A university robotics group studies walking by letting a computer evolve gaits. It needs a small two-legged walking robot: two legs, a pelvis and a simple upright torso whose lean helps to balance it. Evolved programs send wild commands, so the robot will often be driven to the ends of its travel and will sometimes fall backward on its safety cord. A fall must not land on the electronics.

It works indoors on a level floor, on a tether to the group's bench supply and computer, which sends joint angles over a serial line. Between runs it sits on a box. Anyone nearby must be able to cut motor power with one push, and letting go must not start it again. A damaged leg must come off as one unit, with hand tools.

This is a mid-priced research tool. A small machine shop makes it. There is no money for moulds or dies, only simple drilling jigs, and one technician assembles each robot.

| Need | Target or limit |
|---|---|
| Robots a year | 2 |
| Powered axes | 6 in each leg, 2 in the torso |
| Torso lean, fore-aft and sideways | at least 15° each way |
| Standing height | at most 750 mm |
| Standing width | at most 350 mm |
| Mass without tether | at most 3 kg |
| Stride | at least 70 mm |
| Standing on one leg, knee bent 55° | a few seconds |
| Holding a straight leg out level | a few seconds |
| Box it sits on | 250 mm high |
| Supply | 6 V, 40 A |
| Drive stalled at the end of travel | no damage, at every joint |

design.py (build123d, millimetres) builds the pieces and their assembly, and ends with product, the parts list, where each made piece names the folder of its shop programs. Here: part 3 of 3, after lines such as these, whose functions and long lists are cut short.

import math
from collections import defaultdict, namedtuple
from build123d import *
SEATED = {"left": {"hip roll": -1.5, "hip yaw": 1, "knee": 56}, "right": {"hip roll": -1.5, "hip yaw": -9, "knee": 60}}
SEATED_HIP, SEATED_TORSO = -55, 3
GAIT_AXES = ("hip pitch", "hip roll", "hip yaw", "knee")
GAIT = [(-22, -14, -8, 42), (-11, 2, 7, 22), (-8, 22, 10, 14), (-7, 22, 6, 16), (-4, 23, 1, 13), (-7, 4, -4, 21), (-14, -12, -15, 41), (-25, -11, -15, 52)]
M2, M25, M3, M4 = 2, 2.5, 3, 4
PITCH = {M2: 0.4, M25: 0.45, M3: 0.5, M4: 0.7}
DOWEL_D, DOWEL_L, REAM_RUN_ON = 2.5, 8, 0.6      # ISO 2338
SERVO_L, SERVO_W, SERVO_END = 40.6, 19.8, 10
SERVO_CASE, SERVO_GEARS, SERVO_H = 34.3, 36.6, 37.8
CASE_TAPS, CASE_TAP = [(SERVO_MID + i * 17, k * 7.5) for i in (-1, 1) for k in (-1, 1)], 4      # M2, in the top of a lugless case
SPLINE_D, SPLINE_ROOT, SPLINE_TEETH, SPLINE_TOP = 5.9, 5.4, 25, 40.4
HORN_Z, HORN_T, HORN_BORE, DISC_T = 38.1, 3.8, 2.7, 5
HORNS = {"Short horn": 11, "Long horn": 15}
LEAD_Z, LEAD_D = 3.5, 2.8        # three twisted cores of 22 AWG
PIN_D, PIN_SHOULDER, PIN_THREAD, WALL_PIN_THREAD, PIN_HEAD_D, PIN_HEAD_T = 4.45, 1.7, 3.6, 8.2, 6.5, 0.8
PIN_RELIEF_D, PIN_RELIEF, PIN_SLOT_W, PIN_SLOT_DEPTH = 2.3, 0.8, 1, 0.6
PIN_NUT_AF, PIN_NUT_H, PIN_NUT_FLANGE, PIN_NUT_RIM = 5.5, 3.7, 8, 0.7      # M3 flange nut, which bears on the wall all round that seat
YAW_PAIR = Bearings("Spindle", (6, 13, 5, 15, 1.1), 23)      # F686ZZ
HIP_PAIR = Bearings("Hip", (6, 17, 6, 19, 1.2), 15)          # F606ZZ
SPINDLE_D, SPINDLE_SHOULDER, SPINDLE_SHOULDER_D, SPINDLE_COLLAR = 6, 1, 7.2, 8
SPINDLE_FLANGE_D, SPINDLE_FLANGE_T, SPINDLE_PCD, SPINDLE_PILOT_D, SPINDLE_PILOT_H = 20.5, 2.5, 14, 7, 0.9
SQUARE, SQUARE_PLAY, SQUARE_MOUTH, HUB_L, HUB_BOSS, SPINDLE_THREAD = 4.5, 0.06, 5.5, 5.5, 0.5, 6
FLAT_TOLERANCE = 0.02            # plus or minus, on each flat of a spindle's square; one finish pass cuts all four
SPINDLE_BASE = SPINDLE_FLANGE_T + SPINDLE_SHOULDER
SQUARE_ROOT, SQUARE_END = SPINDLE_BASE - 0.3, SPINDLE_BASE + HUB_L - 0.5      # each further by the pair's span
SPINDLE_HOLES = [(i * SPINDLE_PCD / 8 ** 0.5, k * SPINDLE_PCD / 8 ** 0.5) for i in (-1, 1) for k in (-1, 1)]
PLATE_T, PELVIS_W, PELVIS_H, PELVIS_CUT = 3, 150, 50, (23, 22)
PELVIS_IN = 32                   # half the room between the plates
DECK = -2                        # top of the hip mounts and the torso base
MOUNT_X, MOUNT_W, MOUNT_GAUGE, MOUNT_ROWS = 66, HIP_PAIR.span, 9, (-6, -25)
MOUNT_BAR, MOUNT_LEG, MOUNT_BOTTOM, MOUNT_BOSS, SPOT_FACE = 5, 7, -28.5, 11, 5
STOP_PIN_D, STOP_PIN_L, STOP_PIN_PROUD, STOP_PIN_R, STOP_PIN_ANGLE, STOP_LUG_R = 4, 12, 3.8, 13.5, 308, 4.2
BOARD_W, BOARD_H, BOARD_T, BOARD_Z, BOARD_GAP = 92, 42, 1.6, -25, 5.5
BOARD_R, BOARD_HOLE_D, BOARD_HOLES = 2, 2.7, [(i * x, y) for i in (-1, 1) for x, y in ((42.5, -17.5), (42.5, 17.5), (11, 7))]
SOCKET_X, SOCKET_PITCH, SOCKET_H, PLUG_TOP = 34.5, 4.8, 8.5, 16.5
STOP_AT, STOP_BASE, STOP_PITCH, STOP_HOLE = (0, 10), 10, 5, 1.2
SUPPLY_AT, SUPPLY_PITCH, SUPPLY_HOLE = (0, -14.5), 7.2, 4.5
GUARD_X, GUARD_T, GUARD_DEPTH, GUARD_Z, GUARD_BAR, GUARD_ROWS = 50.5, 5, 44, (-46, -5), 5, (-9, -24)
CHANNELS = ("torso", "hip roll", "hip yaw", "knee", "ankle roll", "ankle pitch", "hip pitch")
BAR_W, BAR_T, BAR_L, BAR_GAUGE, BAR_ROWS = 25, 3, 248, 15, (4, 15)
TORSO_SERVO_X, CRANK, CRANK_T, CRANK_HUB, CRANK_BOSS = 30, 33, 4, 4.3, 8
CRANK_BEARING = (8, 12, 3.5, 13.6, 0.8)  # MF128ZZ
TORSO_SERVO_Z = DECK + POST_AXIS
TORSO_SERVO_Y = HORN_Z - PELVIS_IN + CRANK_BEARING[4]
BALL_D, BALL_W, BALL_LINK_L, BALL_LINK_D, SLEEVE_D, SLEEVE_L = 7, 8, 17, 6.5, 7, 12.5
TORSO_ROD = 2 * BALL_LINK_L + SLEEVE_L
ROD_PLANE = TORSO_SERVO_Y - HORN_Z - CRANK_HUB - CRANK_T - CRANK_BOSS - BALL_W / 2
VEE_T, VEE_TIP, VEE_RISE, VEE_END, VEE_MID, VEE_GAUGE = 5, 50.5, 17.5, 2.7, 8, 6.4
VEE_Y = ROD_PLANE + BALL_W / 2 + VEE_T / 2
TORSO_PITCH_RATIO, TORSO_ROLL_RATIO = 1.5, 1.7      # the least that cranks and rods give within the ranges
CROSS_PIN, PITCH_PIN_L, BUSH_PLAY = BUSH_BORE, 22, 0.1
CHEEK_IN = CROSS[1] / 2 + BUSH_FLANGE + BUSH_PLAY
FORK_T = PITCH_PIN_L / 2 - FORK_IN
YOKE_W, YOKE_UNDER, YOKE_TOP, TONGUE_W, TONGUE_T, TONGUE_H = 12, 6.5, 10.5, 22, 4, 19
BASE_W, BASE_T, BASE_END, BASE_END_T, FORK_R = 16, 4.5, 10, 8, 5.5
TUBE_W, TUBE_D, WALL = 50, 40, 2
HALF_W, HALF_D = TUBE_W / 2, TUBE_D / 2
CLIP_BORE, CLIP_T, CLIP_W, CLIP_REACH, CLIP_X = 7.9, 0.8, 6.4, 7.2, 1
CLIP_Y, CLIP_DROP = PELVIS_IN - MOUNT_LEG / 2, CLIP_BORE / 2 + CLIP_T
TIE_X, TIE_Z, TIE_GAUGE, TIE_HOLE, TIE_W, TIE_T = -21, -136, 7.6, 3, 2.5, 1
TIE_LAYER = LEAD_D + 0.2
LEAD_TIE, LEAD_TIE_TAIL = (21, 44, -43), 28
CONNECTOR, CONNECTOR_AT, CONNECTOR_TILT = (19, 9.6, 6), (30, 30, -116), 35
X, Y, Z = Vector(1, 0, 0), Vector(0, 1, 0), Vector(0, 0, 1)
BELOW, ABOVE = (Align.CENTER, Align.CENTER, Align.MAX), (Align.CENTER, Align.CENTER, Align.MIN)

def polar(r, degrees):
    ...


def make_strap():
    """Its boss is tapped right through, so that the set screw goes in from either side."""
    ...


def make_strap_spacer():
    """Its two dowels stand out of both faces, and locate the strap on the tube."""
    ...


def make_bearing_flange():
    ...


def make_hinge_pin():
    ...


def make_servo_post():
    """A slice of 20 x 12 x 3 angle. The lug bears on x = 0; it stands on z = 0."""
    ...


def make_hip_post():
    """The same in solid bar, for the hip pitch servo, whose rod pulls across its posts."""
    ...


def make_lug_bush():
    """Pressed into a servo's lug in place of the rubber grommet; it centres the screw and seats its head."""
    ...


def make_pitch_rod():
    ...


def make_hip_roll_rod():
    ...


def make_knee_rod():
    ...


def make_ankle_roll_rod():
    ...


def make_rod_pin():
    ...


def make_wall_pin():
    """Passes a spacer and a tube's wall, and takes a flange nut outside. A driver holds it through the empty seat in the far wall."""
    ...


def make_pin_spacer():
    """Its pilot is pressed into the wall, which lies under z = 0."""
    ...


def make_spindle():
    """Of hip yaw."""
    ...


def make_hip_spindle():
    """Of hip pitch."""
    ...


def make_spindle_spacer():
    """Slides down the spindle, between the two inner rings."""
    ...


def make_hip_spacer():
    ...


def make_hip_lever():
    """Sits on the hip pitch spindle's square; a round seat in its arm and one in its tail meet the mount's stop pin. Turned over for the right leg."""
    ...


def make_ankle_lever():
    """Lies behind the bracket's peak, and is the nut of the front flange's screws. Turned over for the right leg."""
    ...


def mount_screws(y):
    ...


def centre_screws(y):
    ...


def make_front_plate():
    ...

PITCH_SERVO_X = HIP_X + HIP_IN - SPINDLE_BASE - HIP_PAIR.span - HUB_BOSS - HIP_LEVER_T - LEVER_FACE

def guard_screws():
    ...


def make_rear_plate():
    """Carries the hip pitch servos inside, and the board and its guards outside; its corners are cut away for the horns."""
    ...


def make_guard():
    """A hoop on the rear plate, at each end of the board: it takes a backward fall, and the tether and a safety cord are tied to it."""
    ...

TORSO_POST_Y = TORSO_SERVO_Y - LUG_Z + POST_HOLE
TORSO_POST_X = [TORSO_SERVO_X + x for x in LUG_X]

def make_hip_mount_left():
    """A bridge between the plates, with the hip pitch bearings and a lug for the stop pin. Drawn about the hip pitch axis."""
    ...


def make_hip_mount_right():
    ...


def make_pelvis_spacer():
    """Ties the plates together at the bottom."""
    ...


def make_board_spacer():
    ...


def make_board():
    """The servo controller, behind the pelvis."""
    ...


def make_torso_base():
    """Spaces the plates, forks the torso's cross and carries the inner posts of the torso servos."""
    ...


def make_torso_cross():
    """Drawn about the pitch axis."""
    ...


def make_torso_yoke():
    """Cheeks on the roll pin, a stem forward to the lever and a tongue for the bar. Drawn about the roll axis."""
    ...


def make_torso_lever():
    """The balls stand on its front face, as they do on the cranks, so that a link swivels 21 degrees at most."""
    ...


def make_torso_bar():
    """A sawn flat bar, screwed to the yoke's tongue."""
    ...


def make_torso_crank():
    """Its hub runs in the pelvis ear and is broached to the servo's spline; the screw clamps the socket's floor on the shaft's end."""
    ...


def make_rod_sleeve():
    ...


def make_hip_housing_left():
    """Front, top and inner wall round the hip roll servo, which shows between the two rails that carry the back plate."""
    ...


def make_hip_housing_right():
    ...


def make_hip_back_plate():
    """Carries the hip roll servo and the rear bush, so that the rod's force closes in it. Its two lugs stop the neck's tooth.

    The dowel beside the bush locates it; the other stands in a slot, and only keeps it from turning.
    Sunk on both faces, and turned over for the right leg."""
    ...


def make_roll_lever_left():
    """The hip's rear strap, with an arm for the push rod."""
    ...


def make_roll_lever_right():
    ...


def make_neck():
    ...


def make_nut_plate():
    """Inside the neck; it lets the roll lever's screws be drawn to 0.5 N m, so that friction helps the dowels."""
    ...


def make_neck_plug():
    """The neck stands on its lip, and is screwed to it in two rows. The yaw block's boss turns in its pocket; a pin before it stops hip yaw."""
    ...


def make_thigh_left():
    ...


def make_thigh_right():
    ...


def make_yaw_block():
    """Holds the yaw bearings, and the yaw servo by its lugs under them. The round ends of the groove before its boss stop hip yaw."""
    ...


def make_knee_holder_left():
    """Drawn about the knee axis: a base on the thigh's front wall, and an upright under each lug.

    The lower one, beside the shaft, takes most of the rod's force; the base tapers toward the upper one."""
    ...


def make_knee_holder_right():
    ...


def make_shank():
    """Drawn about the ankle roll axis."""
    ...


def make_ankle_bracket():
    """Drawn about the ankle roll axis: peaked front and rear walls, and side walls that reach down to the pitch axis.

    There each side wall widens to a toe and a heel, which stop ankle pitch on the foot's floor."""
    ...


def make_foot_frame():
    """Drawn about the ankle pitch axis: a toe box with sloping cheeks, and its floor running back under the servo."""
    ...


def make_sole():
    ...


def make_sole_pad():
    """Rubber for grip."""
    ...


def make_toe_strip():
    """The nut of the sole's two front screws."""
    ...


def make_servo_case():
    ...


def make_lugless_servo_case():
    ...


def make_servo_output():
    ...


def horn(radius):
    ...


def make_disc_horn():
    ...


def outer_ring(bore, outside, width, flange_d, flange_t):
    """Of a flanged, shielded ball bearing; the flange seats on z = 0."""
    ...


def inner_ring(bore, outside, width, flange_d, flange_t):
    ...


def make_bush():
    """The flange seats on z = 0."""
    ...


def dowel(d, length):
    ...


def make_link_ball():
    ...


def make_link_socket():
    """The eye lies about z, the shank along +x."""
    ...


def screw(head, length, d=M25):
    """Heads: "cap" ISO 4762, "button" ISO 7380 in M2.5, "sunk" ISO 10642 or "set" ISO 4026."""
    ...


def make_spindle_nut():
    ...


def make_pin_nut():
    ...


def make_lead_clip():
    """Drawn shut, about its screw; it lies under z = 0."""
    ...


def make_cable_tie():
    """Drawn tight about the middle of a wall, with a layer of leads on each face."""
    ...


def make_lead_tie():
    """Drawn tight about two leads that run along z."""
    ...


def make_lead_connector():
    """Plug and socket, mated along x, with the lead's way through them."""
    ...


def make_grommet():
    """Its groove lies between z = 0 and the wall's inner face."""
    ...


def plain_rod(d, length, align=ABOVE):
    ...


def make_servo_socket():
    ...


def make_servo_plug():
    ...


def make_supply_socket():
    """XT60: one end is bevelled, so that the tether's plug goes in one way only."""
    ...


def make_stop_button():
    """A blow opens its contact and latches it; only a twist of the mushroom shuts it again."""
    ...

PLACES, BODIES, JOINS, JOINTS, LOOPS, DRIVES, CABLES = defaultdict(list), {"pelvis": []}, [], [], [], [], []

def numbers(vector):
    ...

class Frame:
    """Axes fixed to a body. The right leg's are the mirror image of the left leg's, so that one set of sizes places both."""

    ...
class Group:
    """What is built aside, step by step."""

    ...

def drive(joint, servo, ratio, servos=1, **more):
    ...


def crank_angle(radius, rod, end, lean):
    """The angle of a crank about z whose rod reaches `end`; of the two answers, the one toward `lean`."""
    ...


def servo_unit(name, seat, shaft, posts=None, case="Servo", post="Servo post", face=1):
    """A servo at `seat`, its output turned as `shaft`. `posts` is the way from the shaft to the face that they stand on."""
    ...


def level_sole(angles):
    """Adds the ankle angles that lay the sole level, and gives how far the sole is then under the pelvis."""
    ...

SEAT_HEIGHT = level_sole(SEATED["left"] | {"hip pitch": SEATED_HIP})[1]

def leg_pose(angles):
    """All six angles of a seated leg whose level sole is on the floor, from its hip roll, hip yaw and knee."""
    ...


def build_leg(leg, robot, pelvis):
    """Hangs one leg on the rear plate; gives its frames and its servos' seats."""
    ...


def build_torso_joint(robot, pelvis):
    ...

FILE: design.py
def build_torso_drive(robot, sides, torso):
    """The two servos, the front plate, cranks, lever, rods and bar; gives the servos' seats."""
    seats, shafts, ends, servos = {}, {}, {}, []
    for leg, pelvis in sides.items():
        seat = seats[leg] = pelvis.at((TORSO_SERVO_X, TORSO_SERVO_Y, TORSO_SERVO_Z), -Y, X)
        end = ends[leg] = torso.at((pelvis.hand * VEE_TIP, ROD_PLANE, VEE_RISE), -Y)
        reach = seat.own(end.origin - seat.origin) - Z * (TORSO_SERVO_Y - ROD_PLANE)
        shafts[leg] = seat.hinge(f"{leg} torso crank", Z).turned(Z, crank_angle(CRANK, TORSO_ROD, reach, seat.own(-Z)))
        unit, copies = servo_unit(f"{leg} torso", seat, shafts[leg], -Z)
        servos.append(copies)
        robot.put(unit, Y * -70)
        robot.screws("Button screw 8", pelvis, [(x, TORSO_POST_Y, DECK - t) for x, t in zip(TORSO_POST_X, (BASE_T, MOUNT_BAR))], -Z, 50)
    drive("torso pitch", servos[0], TORSO_PITCH_RATIO, 2, **{"with": "torso roll"})
    drive("torso roll", servos[1], TORSO_ROLL_RATIO, 2, **{"with": "torso pitch"})

    pelvis = sides["left"]
    plate = pelvis.fit("Front plate")
    face = Group("front plate", plate)
    for leg, half in sides.items():
        face.bearing("Crank", half.at((TORSO_SERVO_X, -PELVIS_IN, TORSO_SERVO_Z), Y), plate, shafts[leg].body, "press")
    robot.put(face, Y * -4, Z * -24, Y * -220)
    robot.screws("Sunk screw 8", pelvis, mount_screws(-PELVIS_IN - PLATE_T) + centre_screws(-PELVIS_IN - PLATE_T), -Y)
    for shaft in shafts.values():
        hub = HORN_Z + CRANK_HUB
        robot.put(shaft.at(Z * hub).fit("Torso crank"), Y * -16)
        robot.screws("Crank screw", shaft, [(0, 0, hub + CRANK_T)], Z)
    robot.put(torso.at(Y * VEE_Y).fit("Torso lever"), Y * -10)
    robot.screws("Sunk screw 10", torso, [(i * VEE_GAUGE / 2, VEE_Y - VEE_T / 2, VEE_MID) for i in (-1, 1)], -Y)
    robot.put(torso.at(Z * YOKE_TOP).fit("Torso bar"), torso.z * 30)
    robot.screws("Button screw 6", torso, [(i * BAR_GAUGE / 2, -BAR_T / 2, YOKE_TOP + z) for i in (-1, 1) for z in BAR_ROWS], -Y)

    for leg, shaft in shafts.items():
        low, high, body = shaft.at((CRANK, 0, TORSO_SERVO_Y - ROD_PLANE)), ends[leg], f"{leg} torso rod"
        along = (high.origin - low.origin).normalized()
        rod = Frame(body, low.origin, along, along.cross(Y), -Y)
        JOINTS.append({"name": body, "type": "ball", "on": shaft.body, "moves": body, "at": numbers(low.origin), "axis": numbers(along)})
        LOOPS.append({"between": [body, torso.body], "type": "ball", "at": numbers(high.origin)})
        unit = Group(body, rod.at(X * (TORSO_ROD / 2 + 14), X).fit("Threaded rod"))
        unit.put(rod.at(X * BALL_LINK_L, X).fit("Rod sleeve"), along * 24)
        unit.put([rod.fit("Ball link"), low.fit("Link ball")], along * -12)
        unit.put([rod.at(X * TORSO_ROD, Z, -X).fit("Ball link"), high.fit("Link ball")], along * 12)
        robot.put(unit, Y * -20)
        for ball in (low, high):
            robot.screws("Link screw", ball, [Z * (BALL_W / 2)], Z)
    return seats


def socket_place(leg, channel):
    """On the board, which faces the back, so that its x runs the other way."""
    return (-SOCKET_X if leg == "left" else SOCKET_X), SOCKET_PITCH * (3 - CHANNELS.index(channel))


def build_board(robot, pelvis):
    frame = pelvis.at((0, PELVIS_IN + PLATE_T + BOARD_GAP, BOARD_Z), Y, -X)
    board = frame.fit("Board")
    unit, plugs = Group("board", board), {}
    for leg in SEATED:
        for channel in CHANNELS:
            plugs[leg, channel] = frame.at((*socket_place(leg, channel), BOARD_T))
    parts = [place.fit("Servo socket") for place in plugs.values()]
    parts += [frame.at((*place, BOARD_T)).fit(piece) for piece, place in (("Stop button", STOP_AT), ("Supply socket", SUPPLY_AT))]
    JOINS.extend([part, board, "solder"] for part in parts)
    unit.put(parts, Y * 10)
    robot.put([frame.at((x, y, -BOARD_GAP)).fit("Board spacer") for x, y in BOARD_HOLES], Y * 10)
    robot.put(unit, Y * 20)
    robot.screws("Button screw 10", frame, [(x, y, BOARD_T) for x, y in BOARD_HOLES], Z, 24)
    copies = [place.fit("Servo plug") for place in plugs.values()]
    JOINS.extend([plug, socket, "press"] for plug, socket in zip(copies, parts))      # a plug is held by its sprung contacts
    robot.put(copies, Y * 16)
    return plugs

def lead_ways(leg, channel):
    """The points of a servo's lead between its plug and its grommet: through guard, clip and tie, slack at hip and ankle, near the axis at the knee."""
    row, lane = BOARD_Z + socket_place(leg, channel)[1], CHANNELS.index(channel) - 1

    def on(link, *points):
        return [(link, point) for point in points]

    def tied(across, face):
        return on("thigh", *[(TIE_X + across * TIE_LAYER / 2, HALF_D - WALL / 2 + face * (WALL + TIE_LAYER) / 2, TIE_Z + z) for z in (10, 3, -2, -8)])

    def bundled(across):
        return on("shank", *[Vector(LEAD_TIE) + (across * LEAD_D / 2, 0, z) for z in (3, 1, -1.5, -4)])

    if channel == "torso":
        return on("pelvis", (28, 67, -8), (20, 60, 3), (14, 40, 7), (12.3, 13, TORSO_SERVO_Z), (14.4, 5.8, TORSO_SERVO_Z))
    if channel == "hip pitch":                  # between the board's edge and the plane that the pelvis sits on
        under, x = BOARD_Z - BOARD_H / 2 - 2, PITCH_SERVO_X + LEAD_Z
        return on("pelvis", (24, 69, -43), (x, 58, under), (x, 46, under), (x, 37, under), (x, 30, under), (x, 24, under + 2.4))
    x, z = polar((CLIP_BORE - LEAD_D) / 2, 100 + 72 * (0, 1, -1, 2, -2)[lane])
    clip = [(MOUNT_X + CLIP_X - CLIP_REACH + x, CLIP_Y + y, MOUNT_BOTTOM - CLIP_DROP + z) for y in (12, 5, -4, -9)]
    pelvis = on("pelvis", (45.5, 69.5, row), (57.5 + x, 58, row - 2), *clip, (64 + x, 6, z - 37))
    hip = pelvis + on("pelvis", *[(x + 2.5 * lane, y + 1.5 * lane, z - 3 * lane) for x, y, z in ((58, -14, -48), (64, -23, -73), (72, -39, -98), (74, -61, -95))])
    thigh = hip + on("thigh", (2 * lane - 32, 4 * lane - 7, -86))
    if channel == "hip roll":
        return pelvis + on("hip", (-30, 0, -26), (-21, -12, -12))
    if channel == "hip yaw":
        return thigh + on("thigh", (-21, -11, -94), (-9, -15, -97), (-2, -16.4, -103), (-0.5, -16.2, -108.5), (0, -14, -112.3))
    if channel == "knee":
        return thigh + on("thigh", (-20, 12, -114)) + tied(1, -1) + on("thigh", (-17.5, 15.5, -164), (-11, 11.5, -171), (-1, 4, -173), (5, -2, -168))
    if channel == "ankle roll":
        shank = thigh + on("thigh", (-25, 14, -114)) + tied(-1, -1) + on("thigh", (-22, 14, -168), (-21, 9, -179)) + on("shank", (-8, 7, -20))
        if leg == "left":
            return shank + on("shank", (-6, 26, -40), (7, 43, -54), (12, 45.7, -65), (12.5, 43.2, -72.5), (12.5, 37.2, -75), (12.5, 31.2, -72.5))
        along = X.rotate(Axis.Y, CONNECTOR_TILT)
        return (shank + on("shank", (-6, 24, -33), (0, 38, -35), (11, 44, -33)) + bundled(-1)
                + on("shank", (25, 39, -70), (36, 31, -93), (50, 27, -106), (56, 28, -119), (49, 30, -126.5))
                + on("shank", *[along * k + CONNECTOR_AT for k in (14, 10, -10, -13)], (13, 29, -98), (12.5, 28.4, -80)))
    knee = tied(0, 1) + on("thigh", (-22, 19.5, -165), (-25, 12, -176))
    if leg == "left":
        return (hip + on("thigh", (-42, 5, -92), (-47, -1, -110), (-60, -5, -118), (-68, 8, -121), (-52, 25, -117), (-30, 23, -116)) + knee
                + on("shank", (-14, 4, -22), (-16, 13, -66), (-2, 6, -108))
                + on("foot", (10, 2, 20), (14, -10, 9), (16, -24, 7.5), (17, -36, 9), (18, -41.5, 6), (18.9, -43, 1), (18.9, -40.5, -3.2)))
    return (thigh + on("thigh", (-24, 20, -112)) + knee
            + on("shank", (-14, 7, -12), (-13, 16, -26), (-8, 30, -31), (0, 42, -32), (12, 45, -30)) + bundled(1)
            + on("shank", (28, 35, -70), (37, 24, -88), (50, 10, -112))
            + on("foot", (56, -26, 26), (50, -45, 5), (36, -50, -3.5), (28, -50, -4.5), (22, -48.7, -4.5), (18.7, -45, -4.5), (18.2, -41, -4.5)))


def lay_leads(leg, robot, links, seats, plugs):
    clip, tie = links["pelvis"].at((MOUNT_X + CLIP_X, CLIP_Y, MOUNT_BOTTOM)), links["thigh"].at((TIE_X, HALF_D - WALL / 2, TIE_Z)).fit("Cable tie", "x")
    robot.put(clip.fit("Lead clip"), Z * -16)
    robot.screws("Button screw 6", clip, [Z * -2 * CLIP_T], -Z)
    JOINS.append([tie, f"Thigh {leg}-1", "tie"])
    robot.steps.append({"put": [tie], "in_place": "tied"})
    if leg == "right":
        shank = links["shank"]
        robot.steps.append({"put": [shank.at(LEAD_TIE).fit("Lead tie")], "in_place": "tied"})
        robot.put(shank.at(CONNECTOR_AT).turned(Y, CONNECTOR_TILT).fit("Lead connector"), shank.y * 30)
    for channel in CHANNELS:
        plug, seat = plugs[leg, channel], seats[channel]
        grommet, inward = ((-2, SERVO_W / 2, LEAD_Z), -Y) if channel == "hip roll" else ((-SERVO_END, 0, LEAD_Z), X)
        way = [(plug, Z * PLUG_TOP), *[(links[link], point) for link, point in lead_ways(leg, channel)], (seat, grommet)]
        points = [frame.point(point) for frame, point in way]
        headings = [plug.z, *[((b - a).normalized() + (c - b).normalized()).normalized() for a, b, c in zip(points, points[1:], points[2:])], seat.way(inward)]
        CABLES.append({"d": LEAD_D, "finish": "#a8401c plastic" if channel == "ankle pitch" else "#30221c plastic",
                       "through": [[frame.body, numbers(point), numbers(heading)] for (frame, _), point, heading in zip(way, points, headings)]})


def build_robot():
    sides = {"left": Frame("pelvis", Z * SEAT_HEIGHT), "right": Frame("pelvis", Z * SEAT_HEIGHT, -X)}
    robot = Group("robot", sides["left"].fit("Rear plate"))
    robot.put([half.at((GUARD_X, PELVIS_IN + PLATE_T, 0)).fit("Guard", "x") for half in sides.values()], Y * 10)
    robot.screws("Sunk screw 8", sides["left"], guard_screws(), -Y)
    legs = {leg: build_leg(leg, robot, pelvis) for leg, pelvis in sides.items()}
    torso_seats = build_torso_drive(robot, sides, build_torso_joint(robot, sides["left"]))
    plugs = build_board(robot, sides["left"])
    for leg, (links, seats) in legs.items():
        lay_leads(leg, robot, links, {**seats, "torso": torso_seats[leg]}, plugs)
    return robot.steps


def show():
    """One stride of each leg: the pelvis sways over a foot and the torso leans with it, while the other foot swings through.

    It walks standing, with the pelvis 55 to 78 mm higher than on its seat."""
    def step(phase):
        sway = (GAIT[phase % len(GAIT)][1] - GAIT[(phase + len(GAIT) // 2) % len(GAIT)][1]) / 36
        move = {"torso roll": 16 * sway - SEATED_TORSO, "torso pitch": 14 - 20 * sway ** 2}
        for leg, lag in (("left", 0), ("right", len(GAIT) // 2)):
            pose, drawn = level_sole(dict(zip(GAIT_AXES, GAIT[(phase + lag) % len(GAIT)])))[0], leg_pose(SEATED[leg])
            move |= {f"{leg} {name}": pose[name] - drawn[name] for name in pose}
        return {name: round(angle, 1) for name, angle in move.items()}

    strides = [{"move": step(phase), "seconds": 0.6, "steady": phase > 1} for phase in range(1, len(GAIT) + 2)]
    return [*strides, {"move": dict.fromkeys(step(0), 0), "seconds": 0.6}]


def copies(name, piece):
    return [place * piece for place in PLACES[name]]


def made(name, material="aluminium 6061-T6", finish="aluminium", **more):
    return {"folder": name.lower().replace(" ", "_"), "material": material, "finish": finish, **more}


def thread(male, d, start, end):
    return {"male": male, "d": d, "pitch": PITCH[d], "from": list(start), "to": list(end)}


def bought(name, material, finish, grams, *threads):
    return {"bought": name, "material": material, "finish": finish, "grams": grams} | ({"threads": list(threads)} if threads else {})


def spindle_tolerances(pair):
    """The four flats of the square, from the flange's face and the journal."""
    flats = [(*polar((SQUARE - SQUARE_PLAY) / 2, angle), (SQUARE_ROOT + SQUARE_END) / 2 + pair.span) for angle in range(0, 360, 90)]
    return {"general": "ISO 2768-mK", "datums": [[SPINDLE_PCD / 2, 0, 0], [SPINDLE_D / 2, 0, SPINDLE_BASE + pair.span / 2]],
            "features": [{"at": numbers(flat), "place": FLAT_TOLERANCE} for flat in flats]}


if __name__ == "__main__":
    order = build_robot()
    case, output, bush = make_servo_case(), make_servo_output(), make_bush()
    assembly = Compound(children=[
        *copies("Rear plate", make_rear_plate()),  # Rear plate
        *copies("Front plate", make_front_plate()),  # Front plate
        *copies("Hip mount left", make_hip_mount_left()),  # Hip mount left
        *copies("Hip mount right", make_hip_mount_right()),  # Hip mount right
        *copies("Pelvis spacer", make_pelvis_spacer()),  # Pelvis spacer
        *copies("Guard", make_guard()),  # Guard
        *copies("Torso base", make_torso_base()),  # Torso base
        *copies("Torso cross", make_torso_cross()),  # Torso cross
        *copies("Torso yoke", make_torso_yoke()),  # Torso yoke
        *copies("Torso lever", make_torso_lever()),  # Torso lever
        *copies("Torso bar", make_torso_bar()),  # Torso bar
        *copies("Torso crank", make_torso_crank()),  # Torso crank
        *copies("Rod sleeve", make_rod_sleeve()),  # Rod sleeve
        *copies("Spindle", make_spindle()),  # Spindle
        *copies("Spindle spacer", make_spindle_spacer()),  # Spindle spacer
        *copies("Hip spindle", make_hip_spindle()),  # Hip spindle
        *copies("Hip spacer", make_hip_spacer()),  # Hip spacer
        *copies("Hip lever", make_hip_lever()),  # Hip lever
        *copies("Hip housing left", make_hip_housing_left()),  # Hip housing left
        *copies("Hip housing right", make_hip_housing_right()),  # Hip housing right
        *copies("Hip back plate", make_hip_back_plate()),  # Hip back plate
        *copies("Roll lever left", make_roll_lever_left()),  # Roll lever left
        *copies("Roll lever right", make_roll_lever_right()),  # Roll lever right
        *copies("Neck", make_neck()),  # Neck
        *copies("Nut plate", make_nut_plate()),  # Nut plate
        *copies("Neck plug", make_neck_plug()),  # Neck plug
        *copies("Yaw block", make_yaw_block()),  # Yaw block
        *copies("Thigh left", make_thigh_left()),  # Thigh left
        *copies("Thigh right", make_thigh_right()),  # Thigh right
        *copies("Knee holder left", make_knee_holder_left()),  # Knee holder left
        *copies("Knee holder right", make_knee_holder_right()),  # Knee holder right
        *copies("Shank", make_shank()),  # Shank
        *copies("Ankle bracket", make_ankle_bracket()),  # Ankle bracket
        *copies("Ankle lever", make_ankle_lever()),  # Ankle lever
        *copies("Foot frame", make_foot_frame()),  # Foot frame
        *copies("Toe strip", make_toe_strip()),  # Toe strip
        *copies("Sole", make_sole()),  # Sole
        *copies("Sole pad", make_sole_pad()),  # Sole pad
        *copies("Strap", make_strap()),  # Strap
        *copies("Strap spacer", make_strap_spacer()),  # Strap spacer
        *copies("Bearing flange", make_bearing_flange()),  # Bearing flange
        *copies("Hinge pin", make_hinge_pin()),  # Hinge pin
        *copies("Servo post", make_servo_post()),  # Servo post
        *copies("Hip post", make_hip_post()),  # Hip post
        *copies("Lug bush", make_lug_bush()),  # Lug bush
        *copies("Pitch rod", make_pitch_rod()),  # Pitch rod
        *copies("Hip roll rod", make_hip_roll_rod()),  # Hip roll rod
        *copies("Knee rod", make_knee_rod()),  # Knee rod
        *copies("Ankle roll rod", make_ankle_roll_rod()),  # Ankle roll rod
        *copies("Rod pin", make_rod_pin()),  # Rod pin
        *copies("Wall pin", make_wall_pin()),  # Wall pin
        *copies("Pin spacer", make_pin_spacer()),  # Pin spacer
        *copies("Board", make_board()),  # Board
        *copies("Board spacer", make_board_spacer()),  # Board spacer
        *copies("Servo", case),  # Servo
        *copies("Servo output", output),  # Servo output
        *copies("Strong servo", case),  # Strong servo
        *copies("Strong servo output", output),  # Strong servo output
        *copies("Lugless servo", make_lugless_servo_case()),  # Lugless servo
        *copies("Lugless servo output", output),  # Lugless servo output
        *copies("Short horn", horn(HORNS["Short horn"])),  # Short horn
        *copies("Long horn", horn(HORNS["Long horn"])),  # Long horn
        *copies("Disc horn", make_disc_horn()),  # Disc horn
        *copies("Hinge bush", bush),  # Hinge bush
        *copies("Hip bearing", outer_ring(*HIP_PAIR.size)),  # Hip bearing
        *copies("Hip bearing race", inner_ring(*HIP_PAIR.size)),  # Hip bearing race
        *copies("Spindle bearing", outer_ring(*YAW_PAIR.size)),  # Spindle bearing
        *copies("Spindle bearing race", inner_ring(*YAW_PAIR.size)),  # Spindle bearing race
        *copies("Crank bearing", outer_ring(*CRANK_BEARING)),  # Crank bearing
        *copies("Crank bearing race", inner_ring(*CRANK_BEARING)),  # Crank bearing race
        *copies("Torso bush", bush),  # Torso bush
        *copies("Pitch pin", plain_rod(CROSS_PIN, PITCH_PIN_L)),  # Pitch pin
        *copies("Roll pin", plain_rod(CROSS_PIN, 2 * (CHEEK_IN + FORK_T))),  # Roll pin
        *copies("Dowel", dowel(DOWEL_D, DOWEL_L)),  # Dowel
        *copies("Stop pin", dowel(STOP_PIN_D, STOP_PIN_L)),  # Stop pin
        *copies("Ball link", make_link_socket()),  # Ball link
        *copies("Link ball", make_link_ball()),  # Link ball
        *copies("Threaded rod", plain_rod(M3, 28, BELOW)),  # Threaded rod
        *copies("Servo socket", make_servo_socket()),  # Servo socket
        *copies("Servo plug", make_servo_plug()),  # Servo plug
        *copies("Supply socket", make_supply_socket()),  # Supply socket
        *copies("Stop button", make_stop_button()),  # Stop button
        *copies("Spindle nut", make_spindle_nut()),  # Spindle nut
        *copies("Pin nut", make_pin_nut()),  # Pin nut
        *copies("Lead clip", make_lead_clip()),  # Lead clip
        *copies("Cable tie", make_cable_tie()),  # Cable tie
        *copies("Lead tie", make_lead_tie()),  # Lead tie
        *copies("Lead connector", make_lead_connector()),  # Lead connector
        *copies("Grommet", make_grommet()),  # Grommet
        *copies("Crank screw", screw("button", 12)),  # Crank screw
        *copies("Link screw", screw("button", 12)),  # Link screw
        *copies("Strap screw", screw("cap", 12, M2)),  # Strap screw
        *copies("Roll lever screw", screw("cap", 16, M2)),  # Roll lever screw
        *copies("Neck screw", screw("cap", 6)),  # Neck screw
        *copies("Black screw 5", screw("button", 5)),  # Black screw 5
        *copies("Button screw 6", screw("button", 6)),  # Button screw 6
        *copies("Button screw 8", screw("button", 8)),  # Button screw 8
        *copies("Button screw 10", screw("button", 10)),  # Button screw 10
        *copies("Sunk screw 5", screw("sunk", 5)),  # Sunk screw 5
        *copies("Sunk screw 6", screw("sunk", 6)),  # Sunk screw 6
        *copies("Sunk screw 8", screw("sunk", 8)),  # Sunk screw 8
        *copies("Sunk screw 10", screw("sunk", 10)),  # Sunk screw 10
        *copies("Small sunk screw 4", screw("sunk", 4, M2)),  # Small sunk screw 4
        *copies("Small sunk screw 6", screw("sunk", 6, M2)),  # Small sunk screw 6
        *copies("Small sunk screw 10", screw("sunk", 10, M2)),  # Small sunk screw 10
        *copies("Set screw", screw("set", 3)),  # Set screw
    ])

    TEMPERED, BLACK, ZINC = "alloy steel 42CrMo4", "blackened steel", "zinc steel"
    SERVO = "standard metal-geared digital servo 6 V 2 A, 1.19 N m stalled, 0.3 N m rated, 180 degrees, with its lead"
    STRONG_SERVO = ("standard-size steel-geared digital servo with a black aluminium middle case, 6 V 3 A, 2.9 N m stalled, 0.97 N m rated, "
                    "0.23 s per 60 degrees, 180 degrees, with its lead")
    LUGLESS_SERVO = "lugless robot version of the " + STRONG_SERVO + " at the side"
    OUTPUT_THREAD = thread(False, M25, (0, 0, SPLINE_TOP), (0, 0, SPLINE_TOP - 8))
    BEARINGS = {"Hip": ("flanged ball bearing F606ZZ 6x17x6", 6.5), "Spindle": ("flanged ball bearing F686ZZ 6x13x5", 3),
                "Crank": ("flanged ball bearing MF128ZZ 8x12x3.5", 1.2)}
    product = {
        "name": "Seated laboratory biped with 14 servo axes",
        "yearly": 2,
        "pieces": {
            **{name: made(name) for name in (
                "Rear plate", "Front plate", "Hip mount left", "Hip mount right", "Pelvis spacer", "Torso base", "Torso cross", "Torso yoke", "Torso lever",
                "Torso crank", "Rod sleeve", "Hip housing left", "Hip housing right", "Hip back plate", "Roll lever left", "Roll lever right", "Neck", "Nut plate",
                "Yaw block", "Thigh left", "Thigh right", "Knee holder left", "Knee holder right", "Shank", "Ankle bracket", "Ankle lever", "Foot frame",
                "Toe strip", "Sole", "Strap", "Bearing flange", "Servo post", "Hip post", "Lug bush", "Guard", "Board spacer")},
            **{name: made(name, "aluminium 6063-T6") for name in ("Torso bar", "Strap spacer")},
            **{name: made(name, "aluminium 7075-T6") for name in ("Hip lever", "Neck plug")},
            **{name: made(name, "phosphor bronze", "bronze") for name in ("Pitch rod", "Hip roll rod", "Knee rod", "Ankle roll rod")},
            **{name: made(name, "stainless steel 303", "stainless steel") for name in ("Spindle spacer", "Hip spacer", "Pin spacer")},
            **{name: made(name, TEMPERED, "steel") for name in ("Spindle", "Hip spindle", "Hinge pin")},
            **{name: made(name, TEMPERED, "steel", threads=[thread(True, M3, (0, 0, -PIN_RELIEF), (0, 0, -length))])
               for name, length in (("Rod pin", PIN_THREAD), ("Wall pin", WALL_PIN_THREAD))},
            "Sole pad": made("Sole pad", "rubber NR", "grey rubber"),
            "Board": made("Board", "FR4", "green plastic"),
            "Servo": bought(SERVO, "PA6-GF30", "black plastic", 56),
            "Servo output": bought(SERVO, "brass C360", "brass", 2.3, OUTPUT_THREAD),
            "Strong servo": bought(STRONG_SERVO, "PA6-GF30", "black plastic", 57.5),
            "Strong servo output": bought(STRONG_SERVO, "steel C45", "steel", 2.1, OUTPUT_THREAD),
            "Lugless servo": bought(LUGLESS_SERVO, "PA6-GF30", "black plastic", 56.5,
                                    *[thread(False, M2, (x, y, SERVO_CASE), (x, y, SERVO_CASE - CASE_TAP)) for x, y in CASE_TAPS]),
            "Lugless servo output": bought(LUGLESS_SERVO, "steel C45", "steel", 2.1, OUTPUT_THREAD),
            **{name: bought(f"aluminium servo arm, 25 teeth, M3 at {r} mm", "aluminium 6061-T6", "aluminium", grams, thread(False, M3, (r, 0, HORN_T), (r, 0, 0)))
               for (name, r), grams in zip(HORNS.items(), (1.2, 1.5))},
            "Disc horn": bought("aluminium servo disc 20 mm, 25 teeth", "aluminium 6061-T6", "aluminium", 3.6,
                                *[thread(False, M25, (x, y, DISC_T), (x, y, 0)) for x, y in SPINDLE_HOLES]),
            **{f"{kind} bearing{part}": bought(name, "bearing steel 100Cr6", "steel", round(grams * share, 2))
               for kind, (name, grams) in BEARINGS.items() for part, share in (("", 0.7), (" race", 0.3))},
            # The bushes are of a fibre-filled polyamide with solid lubricant
            **{name: bought("flanged plain bearing iglidur GFM-0405-04, 4x5.5x4, flange 9.5x0.75", "PA6-GF30", "dark grey plastic", 0.11)
               for name in ("Torso bush", "Hinge bush")},
            "Dowel": {"bought": "ISO2338 2.5x8"},
            "Stop pin": {"bought": "ISO2338 4x12"},
            "Pitch pin": {"bought": "ISO2338 4x22"},
            "Roll pin": {"bought": "ISO2338 4x20"},
            "Ball link": bought("nylon ball link M3 with 7 mm ball", "PA6", "black plastic", 0.5, thread(False, M3, (BALL_LINK_L, 0, 0), (BALL_LINK_L - 8.5, 0, 0))),
            "Link ball": bought("nylon ball link M3 with 7 mm ball", "steel C45", BLACK, 1.1),
            "Threaded rod": {"bought": "ROD M3x28"},
            "Servo socket": bought("keyed 3-pin servo header, 2.54 mm pitch, 3 A", "PA6-GF30", "black plastic", 0.4),
            "Servo plug": bought("keyed 3-pin servo plug, 2.54 mm pitch, 3 A", "PA6-GF30", "black plastic", 0.4),
            "Supply socket": bought("keyed DC power socket XT60-M for boards, 30 A, 60 A peak", "PA6", "yellow plastic", 3.5),
            "Stop button": bought("emergency stop switch for boards, normally closed, push to latch open, twist to release, 30 V 1 A", "PA6", "#c0281e plastic", 4),
            "Spindle nut": {"bought": "ISO10511 M4"},
            "Pin nut": bought("hexagon flange nut M3, flange 8", "cold-heading steel C10C", ZINC, 0.7, thread(False, M3, (0, 0, 0), (0, 0, PIN_NUT_H))),
            "Lead clip": bought("nylon P-clip for a 7.9 mm bundle", "PA6", "black plastic", 0.3),
            **{name: bought("nylon cable tie 2.5 mm", "PA6", "white plastic", 0.1) for name in ("Cable tie", "Lead tie")},
            "Lead connector": bought("keyed 3-pin in-line connector pair, 2.5 mm pitch, 3 A", "PA6", "white plastic", 0.9),
            "Grommet": bought("slit rubber grommet for a 9 mm hole in a 2 mm wall, bore 6", "rubber EPDM", "black rubber", 0.4),
            "Crank screw": {"bought": "ISO7380 M2.5x12", "finish": ZINC},
            "Link screw": {"bought": "ISO7380 M2.5x12", "finish": BLACK},
            "Strap screw": {"bought": "ISO4762 M2x12", "finish": BLACK},
            "Roll lever screw": {"bought": "ISO4762 M2x16", "finish": BLACK},
            "Neck screw": {"bought": "ISO4762 M2.5x6", "finish": ZINC},
            "Black screw 5": {"bought": "ISO7380 M2.5x5", "finish": BLACK},
            **{f"Button screw {n}": {"bought": f"ISO7380 M2.5x{n}", "finish": ZINC} for n in (6, 8, 10)},
            **{f"Sunk screw {n}": {"bought": f"ISO10642 M2.5x{n}", "finish": ZINC} for n in (5, 6, 8, 10)},
            **{f"Small sunk screw {n}": {"bought": f"ISO10642 M2x{n}", "finish": ZINC} for n in (4, 6, 10)},
            "Set screw": {"bought": "ISO4026 M2.5x3", "finish": BLACK},
        },
        "bodies": BODIES,
        "joins": JOINS,
        "tolerances": {"Spindle": spindle_tolerances(YAW_PAIR), "Hip spindle": spindle_tolerances(HIP_PAIR)},
        "joints": JOINTS,
        "loops": LOOPS,
        # A push rod's ratio changes along its stroke: torque and speed are given where it is least
        "drives": DRIVES,
        # It walks, and stands to 12 degrees of tilt with its drives holding. Seated, it rests on a box that is no part of it
        "balances": True,
        # Servo rail: 6 V, 40 A from the bench supply, through the tether and the board's keyed XT60 socket. A 20 A fuse and a P-FET feed each
        # side, which takes about 6 A in a stride and 18 A with all seven servos stalled.
        # Stop: the normally closed contacts of the board's button and of a second latching one at the bench lie in the P-FETs' gate line,
        # in series with each other and with the controller's enable. The controller senses
        # the rail; when it falls, it drops the enable and the pulses, so that releasing the button starts nothing. On the host's word the rail
        # rises softly, and the servos get their pulses one by one.
        # Logic rail: 5 V, 0.1 A from the board's buck-boost regulator, fed from the 6 V input ahead of the P-FETs; it stays on after a stop or a dip.
        # Each of the 14 servos (2 A stalled; the hips' and the knees' 3 A) holds its own driver and position potentiometer, and takes ground,
        # 6 V and its pulse through its own 22 AWG lead from a keyed socket. There are no brakes, fans or other sensors.
        # Each has a resettable fuse that carries its rated current and short peaks, and trips within seconds on a jam: it holds 1.1 A and
        # trips at 2.2 A for hips and knees, and holds 0.75 A and trips at 1.5 A for ankles and torso.
        # The leads to knees and ankles are lengthened by a soldered splice or an in-line connector, and the others shortened
        "cables": CABLES,
        "order": order,
        "show": show(),
        # The loads are the robot's own weight on one leg, and a straight leg held level.
        "spec": {"grams": 2200, "volts": 6, "loads": [{"joint": f"left {joint}", "newton_metres": moment}
                                                      for joint, moment in (("hip roll", 3), ("knee", 1.8), ("hip yaw", 1.2), ("hip pitch", 1.6))]},
    }
